Our cable-assembly and installer customers want a shielded eight-way network plug (RJ45) for screened four-pair patch cable.
They fit it themselves, so it is sold loose, in bags, ready to fit.

1. Volume is 5,000,000 a year. Factory cost should be €0.20 or less for everything in the bag.
2. It mates with IEC 60603-7 jacks. These sizes are fixed: width 11.68 mm; nose height 6.60 mm; eight contacts at 1.02 mm pitch in slots 0.56 mm wide, finished 6.02 mm above the latch-side face; latch shoulders 6.10 mm wide, 5.89 mm behind the stop face and 2.77 mm off the body when free; finger lever 3.25 mm wide.
3. Jacks and panels need the 6.60 mm height kept for at least the first 13 mm.
4. Our stock boots fit a rear end of 11.68 by 8.2 mm. Overall length is 26 mm at most, to clear cabinet doors.
5. The cable has a round 5.5 mm jacket, a screen that can be folded back, and stranded wires 0.9 to 1.0 mm over the insulation. The jacket should go in without being pressed out of round.
6. The screen must be connected through to the jack's side springs.
7. Installers use their ordinary hand crimp tool, which presses from the contact side. One stroke must finish the job. They must be able to see the wire order first, and the wires must not change places.
8. A 30 N pull on the cable must neither free the plug nor load the contacts.
9. A finger force of 15 N or less must release it, lifting the latch shoulders by at least 1.0 mm. Life is 500 matings.
10. Contact resistance is 20 milliohms at most. It withstands 1,000 V between contacts for one minute, and carries signals to 250 MHz.
11. It is used indoors, from -20 to 80 °C.

## Design

**What the brief fixes**

The jack sets the front, the boot sets the rear, and the crimp tool works from one side only. Three load cases matter: the tool's single stroke, a 30 N cable pull, and the latch bending through 500 matings. I measure x back from the nose and heights up from the latch-side face.

**Eight wires nearly as thick as the contact pitch**

1. *Two wire levels.* A wire of up to 1.0 mm needs a groove of 1.02 mm, which is also the contact pitch. On one level the grooves would touch, with no wall between them. I alternate them on two levels 1.0 mm apart. The web is then √(1.02² + 1.0²) − 1.02 = 0.41 mm.

2. *A loose load bar.* Grooves moulded inside the plug would make the installer feed eight wires into holes that start 14.5 mm inside. Instead he fills a separate bar in his hand, checks the colours, trims the wires at its front face and slides it in. A key on one side lets it in one way up only. The bar is 8.95 mm wide (9.38 with the key), 6.0 long and 3.15 high.

3. *Two blade lengths.* Short blades, 3.25 mm high, reach the upper wires. Long ones, 4.25 mm, reach the lower wires. They differ by the distance between levels, so all contact edges finish at 6.02 mm. Short shanks stand 1.95 mm behind the nose and long ones 3.65 mm. Neighbouring slots in a row then have 1.71 mm between them, where a single row would leave 0.69 mm.

**One stroke that pierces and grips**

4. *Raised blades.* The prongs must clear the wires while the bar slides in, then cross almost a whole groove. That takes 0.25 + 0.97 = 1.22 mm, so the blades are supplied at 7.24 mm. Crimped tips pass the groove's centre by 0.46 mm. Two pairs of barbs bite 0.12 mm into each end of the slot. After the stroke the lower pair sits below the chamber's roof and can't come back.

5. *A moulded jacket clamp.* A ferrule behind the body would need about one jacket diameter more: 23.1 + 5.5 = 28.6 mm, over the 26 mm limit. It would also add a piece to the cost. I put a wedge in a window on the contact side, where the same tool reaches it. It swings 39° on a hinge 0.3 mm thick and 0.7 mm long. The strain is 0.3 × 0.68 / (2 × 0.7) = 15 %, so the hinge yields and takes a set. Polycarbonate stretches by more than 50 % before it breaks, but the hinge's square upper corner at the window's front raises the strain. That corner needs a radius, which isn't in the model yet, and then a crimp test. A notch in the wedge snaps onto the window's rear edge and locks against both the jacket's push and a pull. The heel drops 1.45 mm and leaves 3.6 mm over the floor.

**Screening within 0.15 mm a side**

6. *A wrapped strip.* Between the 9.3 mm chamber and the 11.68 mm width there is 1.19 mm a side for wall and shield. A die-cast shell of 0.5 mm would leave 0.69 mm of plastic. Brass strip of 0.15 mm leaves 1.04 mm. Metallising the body would hide the wires.

7. *Ground path.* A tongue folds from the shield's floor into the cable opening and rises 5°. Its tip stands 0.14 mm proud of the floor, and the plastic beneath backs it, so the clamp presses the cable's screen onto it. The side walls carry the ground to the jack's springs.

8. *Holding the shield.* Two tabs hook over notched rims 11.55 mm behind the nose. They keep the walls in and stop the shield sliding off.

**A latch that must bend but also hold**

9. *Moulded in one with the housing.* A separate metal spring would add a piece and an assembly step. The leaf is 6.1 mm wide, 1.0 thick and 6.5 long, and starts from a well-rounded root ahead of the nose.

10. *Release.* The lever's tip moves about 4.0 mm before it meets the shield. Shared along leaf and lever, the shoulders lift 4.0 × 3.2 / (3.2 + 8.9) = 1.06 mm. The lever's own bending takes some of that, and the root's give adds some. With a rigid root and lever and a modulus of 2,300 MPa this takes about 5 N.

11. *Pull.* At 30 N the root carries 30 × 1.56 / 1.02 + 30 / 6.1 = 51 MPa, taking the load on the outer 1.0 mm of the shoulders. Polycarbonate yields near 60 MPa at room temperature, but near 45 MPa at 80 °C. The sum also leaves out the notch of 0.15 mm radius where the leaf meets the body. The pull turns the shoulders outward, deeper behind the jack's ledges.

**Materials**

12. *Clear polycarbonate for housing and load bar.* It shows the wires, withstands 80 °C and is tough, as a bending latch needs.

13. *Phosphor bronze blades, 0.30 mm thick.* The long blade's own resistance is roughly 1 milliohm, which leaves most of the 20 for the contacts. Gold of 1.27 µm over 2.54 µm of nickel is for the 500 matings. Thick gold goes on the contact edge only, to serve the cost aim.

**Making 5,000,000 a year**

- Housing: injection moulding in a multi-cavity tool of two halves, with one slide from the rear for the chamber and the room over the latch. The chamber only narrows toward the nose, with 0.5° of draft, so the slide withdraws and the load bar meets no step. Side walls, floor and nose wall are 1.0 mm or more in the main; thinner places lie beside them.
- Blades: 20,000,000 of each length, blanked in a progressive die that coins the prong tips from 0.30 to 0.14 mm, then plated on the carrier strip.
- Shield: progressive die with forming slides, then nickel plating. Inside bends are 0.2 mm. The tabs stay open until assembly.
- Load bar: injection moulding that opens along the wires, so grooves, key and entry cones all draw.
- Bought in: strip, resin, plating metals and bags only. There are no bought components.

**Putting it together**

1. Feed and orient the housing.
2. Press in the four long blades from above and leave them raised.
3. Press in the four short blades the same way.
4. Slide the shield on from the rear until its lips meet the housing.
5. Fold the two tabs over the rims into their pockets.
6. Check blade height and latch, then bag with a loose load bar.
7. The installer folds back the screen, loads the bar, inserts it from the rear and crimps.

**Check against the brief**

1. Cost: not costed; the eleven pieces, assembly and bag must be priced against the €0.20 before release. The moulded-in latch and clamp, the strip shield and the gold on the edge only serve it.
2. Mating sizes: met, at 11.68, 6.60, 1.02, 0.56, 6.02, 6.10, 5.89, 2.77 and 3.25 mm.
3. Low nose: met, 13.4 mm.
4. Rear end: met, 11.68 by 8.2 mm once crimped; the open clamp stands 0.02 mm higher. Length: met, 23.1 mm over the latch root and the shield's tongue.
5. Wires: met, though a 1.0 mm wire has only 0.02 mm of play in its groove, so moulded bars must be gauged. Round 5.5 mm jacket: missed. The mouth is 5.9 mm high, but the way is only 4.9 mm over the tongue's tip, so the jacket must go about a tenth oval, and more with the screen folded over it. The 8.2 mm rear height also has to hold the floor and the clamp's stroke; I gave the room to those. A question to the buyer, to be settled before the plug is released: does a tenth oval do, or may the rear end grow by 5.5 − 4.9 = 0.6 mm to 8.8 mm, plus the folded screen, which needs new boots and a check that ordinary crimp tools still take it?
6. Screen connection: made by the tongue; its resistance is to be tested.
7. Visible wires, fixed order: met by the layout. One stroke: to be tested with the installers' tools.
8. 30 N pull: missed at 80 °C, where the latch's 51 MPa is above the yield point, and not shown at room temperature until the notch is reckoned in. The latch's new shape (point 9) must bring the stress down. The clamp's grip, which has to keep the pull off the contacts, is to be tested on real cable.
9. Release force: met by calculation, about 5 N. Lift: about 1.06 mm, which doesn't yet show the 1.0 mm, as it leaves out the bending of lever and root; both must be worked out for the reshaped latch, and the lift tested. 500 matings: not met by the sum that follows, and to be tested once the latch is changed. With a rigid root, lifting the shoulders 1.0 mm at insertion strains the leaf by 3 × 1.0 × 1.0 / (2 × 6.5²) = 3.6 %, above the 2.7 % or so from which polycarbonate springs back; the root's give lowers that. A thumb pressing the latch's elbow right down would strain it more. The latch must therefore be reshaped before the plug is released, so that it springs back from both and still meets the lift and the 30 N pull. The model that follows doesn't have this change yet.
10. Resistance, 1,000 V and 250 MHz: to be tested. Blades stand 0.72 mm apart, face to face.
11. Temperature: the materials suit it; the latch doesn't hold its pull at 80 °C (point 8), and once reshaped, its strength and life at both extremes are to be tested.

Two more open points: the raised blades are held by their barbs alone until crimped, so their hold against knocks in the bag is to be tested, and the barbs must bite deeper if they shift; and the load bar has only 0.10 mm of play across, so moulding must hold both widths closely.

design.py (build123d, millimetres) builds the pieces and their assembly, and ends with product, the parts list, where each made piece names the folder of its shop programs. Its other words: bodies: what moves as one, the first standing still; joins: how the copies of a body hold; joints: a tree, each at 0 in the pose drawn; holds_by: the pair that keeps a setting, or hand, or load; stops: copies that meet at the end of a range; order: each copy with the way it comes from, and how far; show: about six seconds of the product at work; stands: false if it is held, hung or bolted down; set: formed after fitting; beside: lies by the product; limbs: a latch, tab or flap that bends as part of its piece; yearly: how many are made in a year; spec: the ratings, loads, sizes and flows of such a product.

FILE: design.py
"""Shielded 8P8C (RJ45) crimp plug as sold: blades raised, clamp open, the load bar lying beside it."""
from math import cos, radians, tan

from build123d import *

# The plug's own axes: x toward the nose, whose face is x = 0; z up from the latch side.

# Mating face, IEC 60603-7
WIDTH, NOSE_H = 11.68, 6.6
WAYS, PITCH, COMB_SLOT = 8, 1.02, 0.56
LATCH_W, LEVER_W = 6.1, 3.25
STOP_X = -0.85
SHOULDER_X, SHOULDER_Z = STOP_X - 5.89, -2.77
CRIMPED_H = 6.02

# Shield
SHEET, BEND_R, SEAM, CORNER_R = 0.15, 0.2, 0.1, 0.12
SHIELD_H, SHIELD_FRONT, SHIELD_REAR = 8.2, -0.6, -21.4
FLOOR_FRONT, WALL_STEP, FLAP_FRONT = -4.3, -13.75, -18.9
WALL_LOW, WALL_MID, WALL_HIGH = 1.45, 6.15, 7.4
TAB_X, TAB_W, LIP_W = -11.55, 1.4, 9.7
TAB_LEG, TAB_BITE = 0.4, 0.02
LIP_LEG, TONGUE_W, TONGUE_LEG, TONGUE_RISE = 0.7, 1.5, 5.0, 5

# Housing: its walls are 1.0 thick, and what is thinner lies close beside such a wall, which feeds it
DRAFT, PARTING, NOSE_LOW = 0.5, 1.45, 1.1
LENGTH, STEP_X, COLLAR_X = 21.6, -13.4, SHIELD_FRONT + 0.2
EDGE_R, NOSE_R, STEP_R, RIB_R = 0.3, 0.25, 0.6, 1.2
COMB_X, COMB_LIP, COMB_MOUTH = -5.6, -0.7, 4.3
RIB_TOP, COMB_FLOOR, LEDGE_Z = 6.4, 5.7, 5.45  # ribs 0.2 under the contact face, and shallow slots between them, so that they fill
DECK_W, HUMP_W, DECK_X, DECK_Z, DECK_R = 9.4, 4.6, -12.8, 6.15, 0.4
RAKE_TOP, RAKE_FOOT, RAKE_Z = -8.2, -4.3, 5.2
POCKET_W, POCKET_Y, POCKET_Z = TAB_W + 0.4, 2.7, 5.6
WINDOW_W, WINDOW_FOOT_W, WINDOW_FRONT, WINDOW_REAR = 9.3, 8.3, -14.9, -18.3

CHAMBER_W, FLOOR_Z, NOSE_WALL, MOUTH_Z, ROOF_Z = 9.3, 1.2, 1.1, 7.1, 6.3
HAUNCH_Z, THROAT_FRONT, THROAT_REAR, ARCH_D, ARCH_Z = 4.7, -5.2, -6.8, 5.0, 5.75
TROUGH_Z, TROUGH_W = 0.8, 2.1

# Jacket clamp: a stepped middle section, parted by two notches from the wings
WEDGE_W, MIDDLE_W, NOTCH_W, NOTCH_Z, TREAD_X, TREAD_Z = 7.0, 2.8, 0.9, 7.55, -16.4, 7.8
HINGE_T, HINGE_L, HEEL_X = 0.3, 0.7, -17.6
CATCH_X, CATCH, CLAMP_SWING = -17.85, 0.3, 39

# Latch
ROOT_X, ROOT_TOP, ROOT_R, ROOT_TOP_R, ROOT_EDGE_R = 1.15, 1.5, 0.8, 0.6, 0.4
KNEE, GAP_R, LEAF_ANGLE, LEAF_T = Vector(-0.3, -0.2), 0.15, 10, 1.0
RAMP_FROM, RAMP_R = 4.4, 1.5
LEVER_ANGLE, LEVER_L, LEVER_R, TIP_R, LATCH_SWING = 17, 9.3, 0.25, 0.45, 12

# Load bar
BAR_L, BAR_H, BAR_R, BAR_CHAMFER, RAIL_H, WEB_H = 6.0, 3.15, 0.5, 0.15, 2.3, 1.6
BRIDGE_TOP, BRIDGE_L, BRIDGE_FOOT, NOTCH_X = 0.2, 1.7, 2.3, 1.15
BAR_W, RIB_H = 8.95, 2.0
GROOVE_D, UPPER_SLOT, LOWER_SLOT = 1.02, 0.9, 0.46  # for wires of 0.9 to 1.0
LOWER_Z, STAGGER = 0.9, 1.0
KEY_Y, KEY_Z, KEY_H, KEY_FLANK = 4.9, 1.55, 0.6, 0.5
FUNNEL_D, FUNNEL_L, FUNNEL_RIM, BAR_PLAY = 1.6, 0.5, 0.25, 0.05

# Blades: the short ones pierce at the front and the long ones at the rear, which leaves thick walls between their slots
BLADE_T, BLADE_X, RAISED_H = 0.3, -2.8, 7.24
CROWN_L, CROWN_H, CROWN_R, HEAD_L = 2.7, 0.35, 0.2, 3.5
SHANK_L, SHANK_X, SLOT_W, PRONG_H, PRONG_PITCH = 1.45, 0.85, 0.33, 0.8, 1.0
COIN, COIN_L, TIP_GAP = 0.08, 0.5, 0.2
BARB, BARB_H, BARB_DROPS, BITE = 0.15, 0.35, (2.35, 1.9), 0.12

TILT, BAR_AT, BAR_TURN = 27, (8.2, 0.4), -7.5

SLOPE = tan(radians(DRAFT))
BODY_W, REAR_H = WIDTH - 2 * SHEET, SHIELD_H - SHEET
SEAT_Z, UPPER_Z = FLOOR_Z + (LENGTH - NOSE_WALL) * SLOPE, LOWER_Z + STAGGER
STROKE, HEAD_H = RAISED_H - CRIMPED_H, CRIMPED_H - LEDGE_Z
SHORT_H = RAISED_H - (SEAT_Z + UPPER_Z + GROOVE_D / 2 + TIP_GAP)
LONG_H = SHORT_H + STAGGER
WAY_Y = [(i - (WAYS - 1) / 2) * PITCH for i in range(WAYS)]
UPPER_Y, LOWER_Y = WAY_Y[::2], WAY_Y[1::2]
GROOVES = [(y, UPPER_Z) for y in UPPER_Y] + [(y, LOWER_Z) for y in LOWER_Y]
ELBOW = KNEE + Vector(1, tan(radians(LEAF_ANGLE))) * (SHOULDER_X - KNEE.X)
SHOULDER_T = ELBOW.Y - SHOULDER_Z
HINGE_X = WINDOW_FRONT - HINGE_L / 2
PIVOT, CATCH_EDGE = Vector(HINGE_X, ROOF_Z + HINGE_T / 2), Vector(CATCH_X, ROOF_Z + (WINDOW_FRONT - CATCH_X) * SLOPE)
ROOT_FOOT = KNEE + Vector(1, tan(radians(LEAF_ANGLE))) * (ROOT_X - KNEE.X) - Vector(0, LEAF_T / cos(radians(LEAF_ANGLE)))
RIM_W = (BODY_W - DECK_W) / 2
TAB_L = radians(180) * (BEND_R + SHEET / 2) + RIM_W - 2 * BEND_R + TAB_LEG
TONGUE_WEB = TROUGH_Z - SHEET - 2 * BEND_R
TROUGH_END = (SEAT_Z - TROUGH_Z) / tan(radians(TONGUE_RISE)) - LENGTH
WALL_OUTLINE = [(FLOOR_FRONT, WALL_LOW), (SHIELD_FRONT, WALL_LOW), (SHIELD_FRONT, WALL_MID),
                (WALL_STEP, WALL_MID), (WALL_STEP, WALL_HIGH), (FLAP_FRONT, WALL_HIGH)]


def corners(sketch, *points):
    """The sketch's vertices nearest to these points."""
    return [sketch.vertices().sort_by_distance(p)[0] for p in points]


def on_leaf(along, below):
    """A point so far along the latch's leaf from its knee, and so far below its inner face."""
    return KNEE + Vector(-along, -below).rotate(Axis.Z, LEAF_ANGLE)


def on_lever(along, below):
    """The same on the finger lever, from the elbow at the locking shoulders."""
    return ELBOW + Vector(-along, -below).rotate(Axis.Z, LEVER_ANGLE)


def on_wedge(behind, above):
    """The point of the open clamp that lies so far behind and above the catch's edge once it is crimped."""
    return PIVOT + (CATCH_EDGE + Vector(-behind, above) - PIVOT).rotate(Axis.Z, -CLAMP_SWING)


def body_section(width, bottom, top):
    """The housing across its length, drafted both ways from the parting."""
    half = [(width / 2 - abs(z - PARTING) * SLOPE, z) for z in (bottom, PARTING, top)]
    with BuildSketch() as section:
        Polygon(*half, *[(-y, z) for y, z in reversed(half)], align=None)
        levels = section.vertices().group_by(Axis.Y)
        fillet(levels[0] + levels[-1], EDGE_R)
    return section.sketch


def key_section(play):
    """The key on the load bar's far rail, or with play the groove that it runs in: the bar goes in one way up only"""
    with BuildSketch() as key, Locations((KEY_Y + play, KEY_Z)):
        Trapezoid(KEY_H + 2 * (KEY_FLANK + play), KEY_FLANK, 45, rotation=-90, align=(Align.CENTER, Align.MAX))
    return key.sketch


def make_chamber():
    """The room for cable and load bar, which only narrows toward the nose and has no step"""
    seat_roof, run = SEAT_Z + UPPER_Z + GROOVE_D / 2 + BAR_PLAY, LENGTH - NOSE_WALL
    with BuildPart() as chamber:
        # Roof, from the nose back: seat of the load bar, throat, haunches, ramp that stops the jacket, flat under the clamp, mouth
        with BuildSketch(Plane.XZ):
            Polygon((-LENGTH, 0), (0, 0), (0, seat_roof + THROAT_FRONT * SLOPE), (THROAT_FRONT, seat_roof),
                    (THROAT_REAR, HAUNCH_Z), (DECK_X, HAUNCH_Z + (THROAT_REAR - DECK_X) * SLOPE), (WINDOW_FRONT, ROOF_Z),
                    (FLAP_FRONT, ROOF_Z + (WINDOW_FRONT - FLAP_FRONT) * SLOPE), (-LENGTH, MOUTH_Z), align=None)
        extrude(amount=WIDTH / 2, both=True)

        # Arch for the twisted pairs, under the hump
        for x, top in ((WINDOW_FRONT, ARCH_Z + (RAKE_TOP - WINDOW_FRONT) * SLOPE), (RAKE_TOP, ARCH_Z), (THROAT_FRONT, seat_roof - BAR_PLAY)):
            with BuildSketch(Plane.YZ.offset(x)), Locations(Pos(0, top - ARCH_D / 2) * Rot(0, 0, -90)):
                Circle(ARCH_D / 2)
        loft(ruled=True)
        with BuildSketch(Plane.YZ.offset(-LENGTH)), Locations((0, FLOOR_Z)):
            RectangleRounded(CHAMBER_W, REAR_H, BAR_R, align=(Align.CENTER, Align.MIN))
        extrude(amount=run, taper=DRAFT, mode=Mode.INTERSECT)

        # Groove for the load bar's key
        for x, play in ((-LENGTH, BAR_PLAY + (run - BAR_L) * SLOPE), (-NOSE_WALL, BAR_PLAY - BAR_L * SLOPE)):
            with BuildSketch(Plane.YZ.offset(x)), Locations((0, SEAT_Z)):
                add(key_section(play))
        loft()

        # Trough in the floor: its bottom rises with the shield's tongue, and backs it against the clamp
        flat, depth = TONGUE_W / 2 + BAR_PLAY, SEAT_Z - TROUGH_Z
        for x, z in ((-LENGTH, TROUGH_Z), (TROUGH_END, SEAT_Z)):
            with BuildSketch(Plane.YZ.offset(x)):
                Polygon((-flat, z), (flat, z), (TROUGH_W / 2, z + depth), (-TROUGH_W / 2, z + depth), align=None)
        loft(ruled=True)
    return chamber.part


def make_latch():
    """Well-rounded root, springy leaf, a blended ramp up to the two locking shoulders, and the finger lever (tab length to IEC 60603-7)."""
    tip, ramp = (on_lever(LEVER_L, 0), on_lever(LEVER_L, LEAF_T)), on_leaf(RAMP_FROM, LEAF_T)
    shoulder, back, gap = ELBOW - (0, SHOULDER_T), STOP_X - EDGE_R, (KNEE.X, SHEET)
    with BuildPart() as latch:
        with BuildSketch(Plane.XZ) as lever:
            Polygon(ELBOW, *tip, shoulder, align=None)
            fillet(corners(lever, *tip), TIP_R)
        extrude(amount=LEVER_W / 2, both=True)
        fillet(latch.edges().filter_by(Plane.XZ).filter_by_position(Axis.X, -LENGTH, SHOULDER_X - LEVER_R), LEVER_R)
        with BuildSketch(Plane.XZ) as leaf:
            Polygon(ROOT_FOOT, (ROOT_X, ROOT_TOP), (back, ROOT_TOP), (back, SHEET), gap, KNEE, ELBOW, shoulder, ramp, align=None)
            for radius, points in ((ROOT_R, [ROOT_FOOT]), (ROOT_TOP_R, [(ROOT_X, ROOT_TOP)]), (GAP_R, [gap, KNEE]), (RAMP_R, [ramp])):
                fillet(corners(leaf, *points), radius)
        extrude(amount=LATCH_W / 2, both=True)
        fillet(latch.edges().filter_by(Plane.XZ).filter_by_position(Axis.X, 0, ROOT_X), ROOT_EDGE_R)
    return latch.part


def make_housing():
    chamber, latch = make_chamber(), make_latch()
    with BuildPart() as housing:
        # Raised rear, rounded at the step, and all round its end, where the shield slides on
        with BuildSketch(Plane.YZ.offset(-LENGTH)):
            add(body_section(BODY_W, SHEET, REAR_H))
        extrude(amount=LENGTH + STEP_X)
        fillet(housing.faces().sort_by(Axis.X)[0].edges(), BEND_R)
        with BuildSketch(Plane.XZ) as side:
            Polygon((-LENGTH, 0), (STEP_X, 0), (STEP_X, REAR_H), (-LENGTH, REAR_H), align=None)
            fillet(corners(side, (STEP_X, REAR_H)), STEP_R)
        extrude(amount=WIDTH / 2, both=True, mode=Mode.INTERSECT)

        # Body, let in by the shield's thickness, and the full-width nose above the stop face
        for rear, front, width, bottom in ((STEP_X, FLOOR_FRONT, BODY_W, SHEET), (FLOOR_FRONT, STOP_X, BODY_W, 0),
                                           (STOP_X, COLLAR_X, BODY_W, NOSE_LOW), (COLLAR_X, 0, WIDTH, NOSE_LOW)):
            with BuildSketch(Plane.YZ.offset(rear)):
                add(body_section(width, bottom, NOSE_H))
            extrude(amount=front - rear)
        draft(housing.faces().sort_by(Axis.X)[-1], Plane.XY.offset(PARTING), DRAFT)
        fillet(housing.faces().sort_by(Axis.X)[-1].edges(), NOSE_R)

        # The latch
        with Locations((STOP_X, 0, SHEET)):
            Box(LENGTH, LATCH_W, SHEET, align=(Align.MAX, Align.CENTER, Align.MAX), mode=Mode.SUBTRACT)
        add(latch)

        # Two sunken decks beside the cable's hump, each with a pocket for a shield tab
        for x, length, inner, z in ((DECK_X, RAKE_FOOT - DECK_X, HUMP_W / 2, DECK_Z), (TAB_X - POCKET_W / 2, POCKET_W, POCKET_Y, POCKET_Z)):
            with BuildSketch(Plane.YZ.offset(x)) as deck:
                Polygon((inner, z), (DECK_W / 2, z), (DECK_W / 2, REAR_H), (inner, REAR_H), align=None)
                fillet(corners(deck, (inner, z)), DECK_R)
                mirror(about=Plane.YZ)
            extrude(amount=length, mode=Mode.SUBTRACT)

        # A rounded notch in each rim: the tab hooks over it and bites into its ends
        with BuildSketch(Plane.YZ.offset(TAB_X)):
            with Locations(((DECK_W + RIM_W) / 2, WALL_MID)):
                Rectangle(RIM_W, REAR_H, align=(Align.CENTER, Align.MIN))
                SlotOverall(RIM_W, 2 * BEND_R, mode=Mode.SUBTRACT)
            mirror(about=Plane.YZ)
        extrude(amount=TAB_W / 2 - TAB_BITE, both=True, mode=Mode.SUBTRACT)

        # Raked hollow behind the contacts, with the comb's ribs standing in it
        with BuildSketch(Plane.XZ):
            Polygon((RAKE_TOP, NOSE_H), (RAKE_FOOT, RAKE_Z), (RAKE_FOOT, NOSE_H), align=None)
        extrude(amount=DECK_W / 2, both=True, mode=Mode.SUBTRACT)
        with Locations((COMB_X, 0, RAKE_Z)):
            Box(RAKE_FOOT - COMB_X, 2 * WAY_Y[-1] - COMB_SLOT, NOSE_H - RAKE_Z, align=(Align.MIN, Align.CENTER, Align.MIN))

        # Comb: round-nosed ribs, slots for the jack's springs, and under them the slots that the barbs bite
        with BuildSketch(Plane.XZ) as over_ribs:
            Polygon((COMB_X, RIB_TOP), (0, RIB_TOP), (0, COMB_MOUTH), (RIB_R, COMB_MOUTH), (RIB_R, REAR_H), (COMB_X, REAR_H), align=None)
            fillet(corners(over_ribs, (0, RIB_TOP)), RIB_R)
        extrude(amount=WAY_Y[-1], both=True, mode=Mode.SUBTRACT)
        with BuildSketch(*[Plane.XZ.offset(y) for y in WAY_Y]):
            Polygon((0, COMB_MOUTH), (0, NOSE_H), (COMB_X, NOSE_H), (COMB_X, COMB_FLOOR), (BLADE_X + CROWN_L / 2, COMB_FLOOR), (COMB_LIP, LEDGE_Z), align=None)
        extrude(amount=COMB_SLOT / 2, both=True, mode=Mode.SUBTRACT)
        with Locations(*[(BLADE_X, y, LEDGE_Z) for y in WAY_Y]):
            Box(HEAD_L + 2 * BAR_PLAY, SLOT_W, NOSE_H, align=(Align.CENTER, Align.CENTER, Align.MIN), mode=Mode.SUBTRACT)
        with Locations(*[(BLADE_X + (SHANK_X if y in UPPER_Y else -SHANK_X), y, SEAT_Z + RAIL_H) for y in WAY_Y]):
            Box(SHANK_L + 2 * (BARB - BITE), SLOT_W, NOSE_H, align=(Align.CENTER, Align.CENTER, Align.MIN), mode=Mode.SUBTRACT)

        # Window: its sides lean in, and so does its rear wall, which leads the clamp's lip to the catch
        for z, rear, width in ((ROOF_Z, CATCH_X, WINDOW_FOOT_W), (REAR_H, WINDOW_REAR, WINDOW_W)):
            with BuildSketch(Plane.XY.offset(z)), Locations((WINDOW_FRONT, 0)):
                Rectangle(WINDOW_FRONT - rear, width, align=(Align.MAX, Align.CENTER))
        loft(mode=Mode.SUBTRACT)

        # Jacket clamp: a wedge on a thin hinge across its whole width. Its heel is the tooth, and the step
        # in its ridge snaps onto the window's rear edge, square to the jacket's push and to a pull on the cable
        foot = (WINDOW_FRONT - HINGE_L, ROOF_Z + HINGE_T)
        with BuildSketch(Plane.XZ) as wedge:
            Polygon((WINDOW_FRONT, ROOF_Z), (WINDOW_FRONT, ROOF_Z + HINGE_T), foot,
                    on_wedge(0, CATCH), on_wedge(0, 0), on_wedge(CATCH, 0), (HEEL_X, ROOF_Z), align=None)
            fillet(corners(wedge, foot), EDGE_R)
        extrude(amount=WEDGE_W / 2, both=True)
        with BuildSketch(Plane.XZ) as middle:
            Polygon((foot[0], ROOF_Z), (TREAD_X, TREAD_Z), (on_wedge(0, 0).X, TREAD_Z), align=None)
            fillet(corners(middle, (TREAD_X, TREAD_Z)), EDGE_R)
        extrude(amount=MIDDLE_W / 2, both=True)
        with Locations((HEEL_X, 0, NOTCH_Z)), GridLocations(0, MIDDLE_W + NOTCH_W, 1, 2):
            Box(TREAD_X - HEEL_X, NOTCH_W, REAR_H, align=(Align.MIN, Align.CENTER, Align.MIN), mode=Mode.SUBTRACT)
        add(chamber, mode=Mode.SUBTRACT)
    return housing.part


def bent_strip(at, heading, *legs):
    """The section of a tab of the shield. Each leg is (bend to the left in degrees, straight length)."""
    at, heading = Vector(at), Vector(heading)
    with BuildSketch() as strip:
        with BuildLine():
            for angle, length in legs:
                if angle:
                    bend = JernArc(at, heading, BEND_R + SHEET / 2, angle)
                    at, heading = bend @ 1, bend % 1
                at = Line(at, at + heading * length) @ 1
        trace(line_width=SHEET)
    return strip.sketch


def make_shield(tabs_open=False):
    with BuildPart() as shield:
        # Floor, walls and flaps: a sleeve with a seam on top
        with BuildSketch(Plane.YZ.offset(SHIELD_REAR)):
            with Locations((0, SHIELD_H / 2)):
                RectangleRounded(WIDTH, SHIELD_H, BEND_R + SHEET)
                RectangleRounded(BODY_W, SHIELD_H - 2 * SHEET, BEND_R, mode=Mode.SUBTRACT)
            with Locations((0, SHIELD_H)):
                Rectangle(SEAM, 4 * SHEET, mode=Mode.SUBTRACT)
        extrude(amount=SHIELD_FRONT - SHIELD_REAR)
        with BuildSketch(Plane.XZ) as side:
            Polygon((SHIELD_REAR, 0), (FLOOR_FRONT, 0), *WALL_OUTLINE, (FLAP_FRONT, SHIELD_H), (SHIELD_REAR, SHIELD_H), align=None)
            fillet(corners(side, *WALL_OUTLINE), CORNER_R)
        extrude(amount=WIDTH / 2, both=True, mode=Mode.INTERSECT)

        # Lips over the housing's rear face
        with BuildSketch(*[Plane.XZ.offset(s * (LIP_W + SEAM) / 4) for s in (1, -1)]):
            add(bent_strip((SHIELD_REAR, SHIELD_H - SHEET / 2), (-1, 0), (90, LIP_LEG)))
        extrude(amount=(LIP_W - SEAM) / 4, both=True)

        # Tongue, folded onto the trough's bottom: its tip stands proud of the floor, where the clamp presses the cable's screen onto it
        with BuildSketch(Plane.XZ):
            add(bent_strip((SHIELD_REAR, SHEET / 2), (-1, 0), (0, LENGTH + SHIELD_REAR), (-90, TONGUE_WEB), (TONGUE_RISE - 90, TONGUE_LEG)))
        extrude(amount=TONGUE_W / 2, both=True)

        # Tabs, hooked over the housing's rims after fitting: they hold the walls in and the shield in its place
        legs = [(0, TAB_L)] if tabs_open else [(90, RIM_W - 2 * BEND_R), (90, TAB_LEG)]
        with BuildSketch(Plane.YZ.offset(TAB_X)):
            add(bent_strip(((WIDTH - SHEET) / 2, WALL_MID), (0, 1), *legs))
            mirror(about=Plane.YZ)
        extrude(amount=TAB_W / 2, both=True)
    return shield.part


def blade_outline(height, shank_x):
    """A blade's corners (x, y, radius), its contact edge on y = 0: two prongs, two barbs a side, shoulders, crown."""
    shank = [(PRONG_PITCH / 2, -height, 0)]
    for drop in BARB_DROPS:
        shank += [(SHANK_L / 2, -drop - BARB_H, 0), (SHANK_L / 2 + BARB, -drop, 0), (SHANK_L / 2, -drop, 0)]
    shank.append((SHANK_L / 2, -HEAD_H, 0))
    head = [(HEAD_L / 2, -HEAD_H, 0), (HEAD_L / 2, -CROWN_H, 0), (CROWN_L / 2, -CROWN_H, CORNER_R), (CROWN_L / 2, 0, CROWN_R)]
    front, rear = ([(shank_x + s * x, y, r) for x, y, r in shank] + [(s * x, y, r) for x, y, r in head] for s in (1, -1))
    return [(shank_x, PRONG_H - height, CORNER_R), *front, *reversed(rear)]

def make_blade(height, shank_x):
    points = blade_outline(height, shank_x)
    with BuildPart() as blade:
        with BuildSketch() as outline:
            Polygon(*[(x, y) for x, y, _ in points], align=None)
            for radius in (CROWN_R, CORNER_R):
                fillet(corners(outline, *[(x, y) for x, y, r in points if r == radius]), radius)
        extrude(amount=BLADE_T)

        # The prongs are coined thin from both faces, so that they part the conductor's strands
        with BuildSketch(Plane.YZ):
            Polygon((-height, 0), (COIN_L - height, 0), (-height, COIN), align=None)
            mirror(about=Plane.XZ.offset(-BLADE_T / 2))
        extrude(amount=HEAD_L / 2, both=True, mode=Mode.SUBTRACT)
    return blade.part


def make_short_blade():
    return make_blade(SHORT_H, SHANK_X)


def make_long_blade():
    return make_blade(LONG_H, -SHANK_X)

def make_funnel():
    """The load bar's mouth: a cone for each wire leads it into its groove"""
    with BuildPart() as funnel:
        for y, z in GROOVES:
            with BuildSketch(Plane.YZ), Locations((y, max(z, FUNNEL_RIM + FUNNEL_D / 2))):
                Circle(FUNNEL_D / 2)
            with BuildSketch(Plane.YZ.offset(FUNNEL_L)), Locations((y, z)):
                Circle(GROOVE_D / 2)
            loft()
    return funnel.part


def make_load_bar():
    funnel = make_funnel()
    with BuildPart() as bar:
        # Tray with its key and a chamfered nose, and a sloping bridge over the entry end
        with BuildSketch(Plane.YZ) as end:
            Rectangle(BAR_W, BAR_H, align=(Align.CENTER, Align.MIN))
            fillet(end.vertices().group_by(Axis.Y)[0], BAR_R)
            add(key_section(0))
        extrude(amount=BAR_L, taper=DRAFT)
        with BuildSketch(Plane.XZ):
            Polygon((BRIDGE_TOP, BAR_H), (BRIDGE_L, RAIL_H), (BAR_L, RAIL_H - BAR_L * SLOPE), (BAR_L, BAR_H), align=None)
        extrude(amount=KEY_Y, both=True, mode=Mode.SUBTRACT)
        chamfer(bar.faces().sort_by(Axis.X)[-1].edges(), BAR_CHAMFER)

        # Between the rails the bridge runs on down to three ribs, which part four open bays, each over an upper and a lower groove
        bay = PITCH + (UPPER_SLOT + LOWER_SLOT) / 2
        for ways, width, height in ((UPPER_Y[:1], bay + (WAYS - 2) * PITCH, RIB_H), (UPPER_Y, bay, WEB_H)):
            with BuildSketch(*[Plane.XZ.offset(UPPER_SLOT / 2 - y) for y in ways]):
                Polygon((BRIDGE_L, RAIL_H), (BRIDGE_FOOT, RIB_H), (BRIDGE_FOOT + RIB_H - height, height), (BAR_L, height - BAR_L * SLOPE), (BAR_L, RAIL_H), align=None)
            extrude(amount=width, dir=(0, 1, 0), mode=Mode.SUBTRACT)

        # A shallow round notch in the bridge over each upper groove
        with BuildSketch(Plane.XY.offset(UPPER_Z)), Locations(*[((NOTCH_X + BAR_L) / 2, y) for y in UPPER_Y]):
            SlotOverall(BAR_L - NOTCH_X, UPPER_SLOT)
        extrude(amount=BAR_H, mode=Mode.SUBTRACT)

        # Eight grooves on two levels; the lower ones are slotted for the long blades
        with BuildSketch(Plane.YZ), Locations(*GROOVES):
            Circle(GROOVE_D / 2)
        extrude(amount=BAR_L, mode=Mode.SUBTRACT)
        with Locations(*[(BRIDGE_FOOT, y, LOWER_Z) for y in LOWER_Y]):
            Box(BAR_L, LOWER_SLOT, BAR_H, align=(Align.MIN, Align.CENTER, Align.MIN), mode=Mode.SUBTRACT)
        add(funnel, mode=Mode.SUBTRACT)
    return bar.part


ROOT_CENTRE = ROOT_FOOT + Vector(-ROOT_R, ROOT_R * tan(radians(45 - LEAF_ANGLE / 2)))
PLUG = Pos(0, 0, ROOT_R) * Rot(0, TILT, 0) * Pos(-ROOT_CENTRE.X, 0, -ROOT_CENTRE.Y)
UP, BACK = PLUG.z_axis.direction, -PLUG.x_axis.direction


def posed(x, y, z):
    return (PLUG * Pos(x, y, z)).position


def blade_place(y):
    return PLUG * Pos(BLADE_X, y + BLADE_T / 2, RAISED_H) * Rot(90, 0, 0)


if __name__ == "__main__":
    short_blade, long_blade = make_short_blade(), make_long_blade()
    assembly = Compound(children=[
        PLUG * make_housing(),  # Housing-1
        PLUG * make_shield(),  # Shield-1
        *[blade_place(y) * short_blade for y in UPPER_Y],  # Short blade
        *[blade_place(y) * long_blade for y in LOWER_Y],  # Long blade
        Pos(*BAR_AT) * Rot(0, 0, BAR_TURN) * make_load_bar(),  # Load bar-1
    ])

BLADES = [f"{kind} blade-{n + 1}" for n in range(WAYS // 2) for kind in ("Short", "Long")]
CRIMPS = {f"crimp {n + 1}": blade for n, blade in enumerate(BLADES)}

product = {
    "name": "Shielded RJ45 plug with load bar",
    "yearly": 5_000_000,
    "pieces": {
        "Housing": {"folder": "housing", "material": "PC", "finish": "clear"},
        "Shield": {"folder": "shield", "material": "brass C260", "finish": "nickel", "set": True},
        "Short blade": {"folder": "short_blade", "material": "phosphor bronze", "finish": "gold"},
        "Long blade": {"folder": "long_blade", "material": "phosphor bronze", "finish": "gold"},
        "Load bar": {"folder": "load_bar", "material": "PC", "finish": "clear"},
    },
    "bodies": {"plug": ["Housing-1", "Shield-1"], **{blade: [blade] for blade in BLADES}},
    "joins": [["Shield-1", "Housing-1", "crimp"]],  # the two tabs are crimped round the housing's rims
    # Each blade goes down once and one way only, under the crimp tool: its barbs cut into the slot's ends, and the lower pair locks under the chamber's roof
    "joints": [{"name": name, "type": "slide", "on": "plug", "moves": blade, "at": posed(BLADE_X, y, LEDGE_Z), "axis": UP,
                "range": [-STROKE, 0], "holds_by": [blade, "Housing-1"]} for (name, blade), y in zip(CRIMPS.items(), WAY_Y)],
    "limbs": [
        # The latch bends all along its leaf, so that the lever's tip lands on the shield just before the elbow
        {"name": "latch", "of": "Housing-1", "box": [[-LENGTH, -LATCH_W, -NOSE_H], [KNEE.X - EDGE_R, LATCH_W, -0.1]],
         "at": posed(KNEE.X, 0, KNEE.Y), "axis": [0, 1, 0], "range": [0, LATCH_SWING]},
        # The clamp is crimped once and doesn't spring back: its hinge takes a set, and its ridge snaps under the window's rear wall
        {"name": "jacket clamp", "of": "Housing-1", "box": [[HEEL_X - 0.1, -WEDGE_W / 2 - 0.1, ROOF_Z - 0.1], [HINGE_X, WEDGE_W / 2 + 0.1, SHIELD_H + 0.1]],
         "at": posed(HINGE_X, 0, PIVOT.Y), "axis": [0, -1, 0], "range": [0, CLAMP_SWING]},
    ],
    "stops": [{"joint": "latch", "at": LATCH_SWING, "between": ["latch", "Shield-1"]},
              *[{"joint": name, "at": -STROKE, "between": [blade, "Housing-1"]} for name, blade in CRIMPS.items()]],
    "order": [
        {"put": ["Housing-1"]},
        {"put": BLADES[1::2], "from": UP, "travel": 6},
        {"put": BLADES[::2], "from": UP, "travel": 6},
        {"put": ["Shield-1"], "from": BACK, "travel": 24},
        {"put": ["Load bar-1"], "from": [0, 0, 1], "travel": 10},  # packed loose; in use it goes in from the rear with the wires, before the crimp
    ],
    "stands": False,  # a plug has no foot: it is held by the hand, by its cable or by the jack
    "beside": ["Load bar-1"],
    "show": [
        {"move": {**{name: -STROKE for name in CRIMPS}, "jacket clamp": CLAMP_SWING}, "seconds": 2},
        {"move": {"latch": LATCH_SWING}, "seconds": 1.3},
        {"move": {"latch": 0}, "seconds": 0.7},
        {"move": {"latch": LATCH_SWING}, "seconds": 1.3},
        {"move": {"latch": 0}, "seconds": 0.7},
    ],
    "spec": {"grams": 2.0, "loads": [{"joint": "latch", "newtons": 30}]},
}
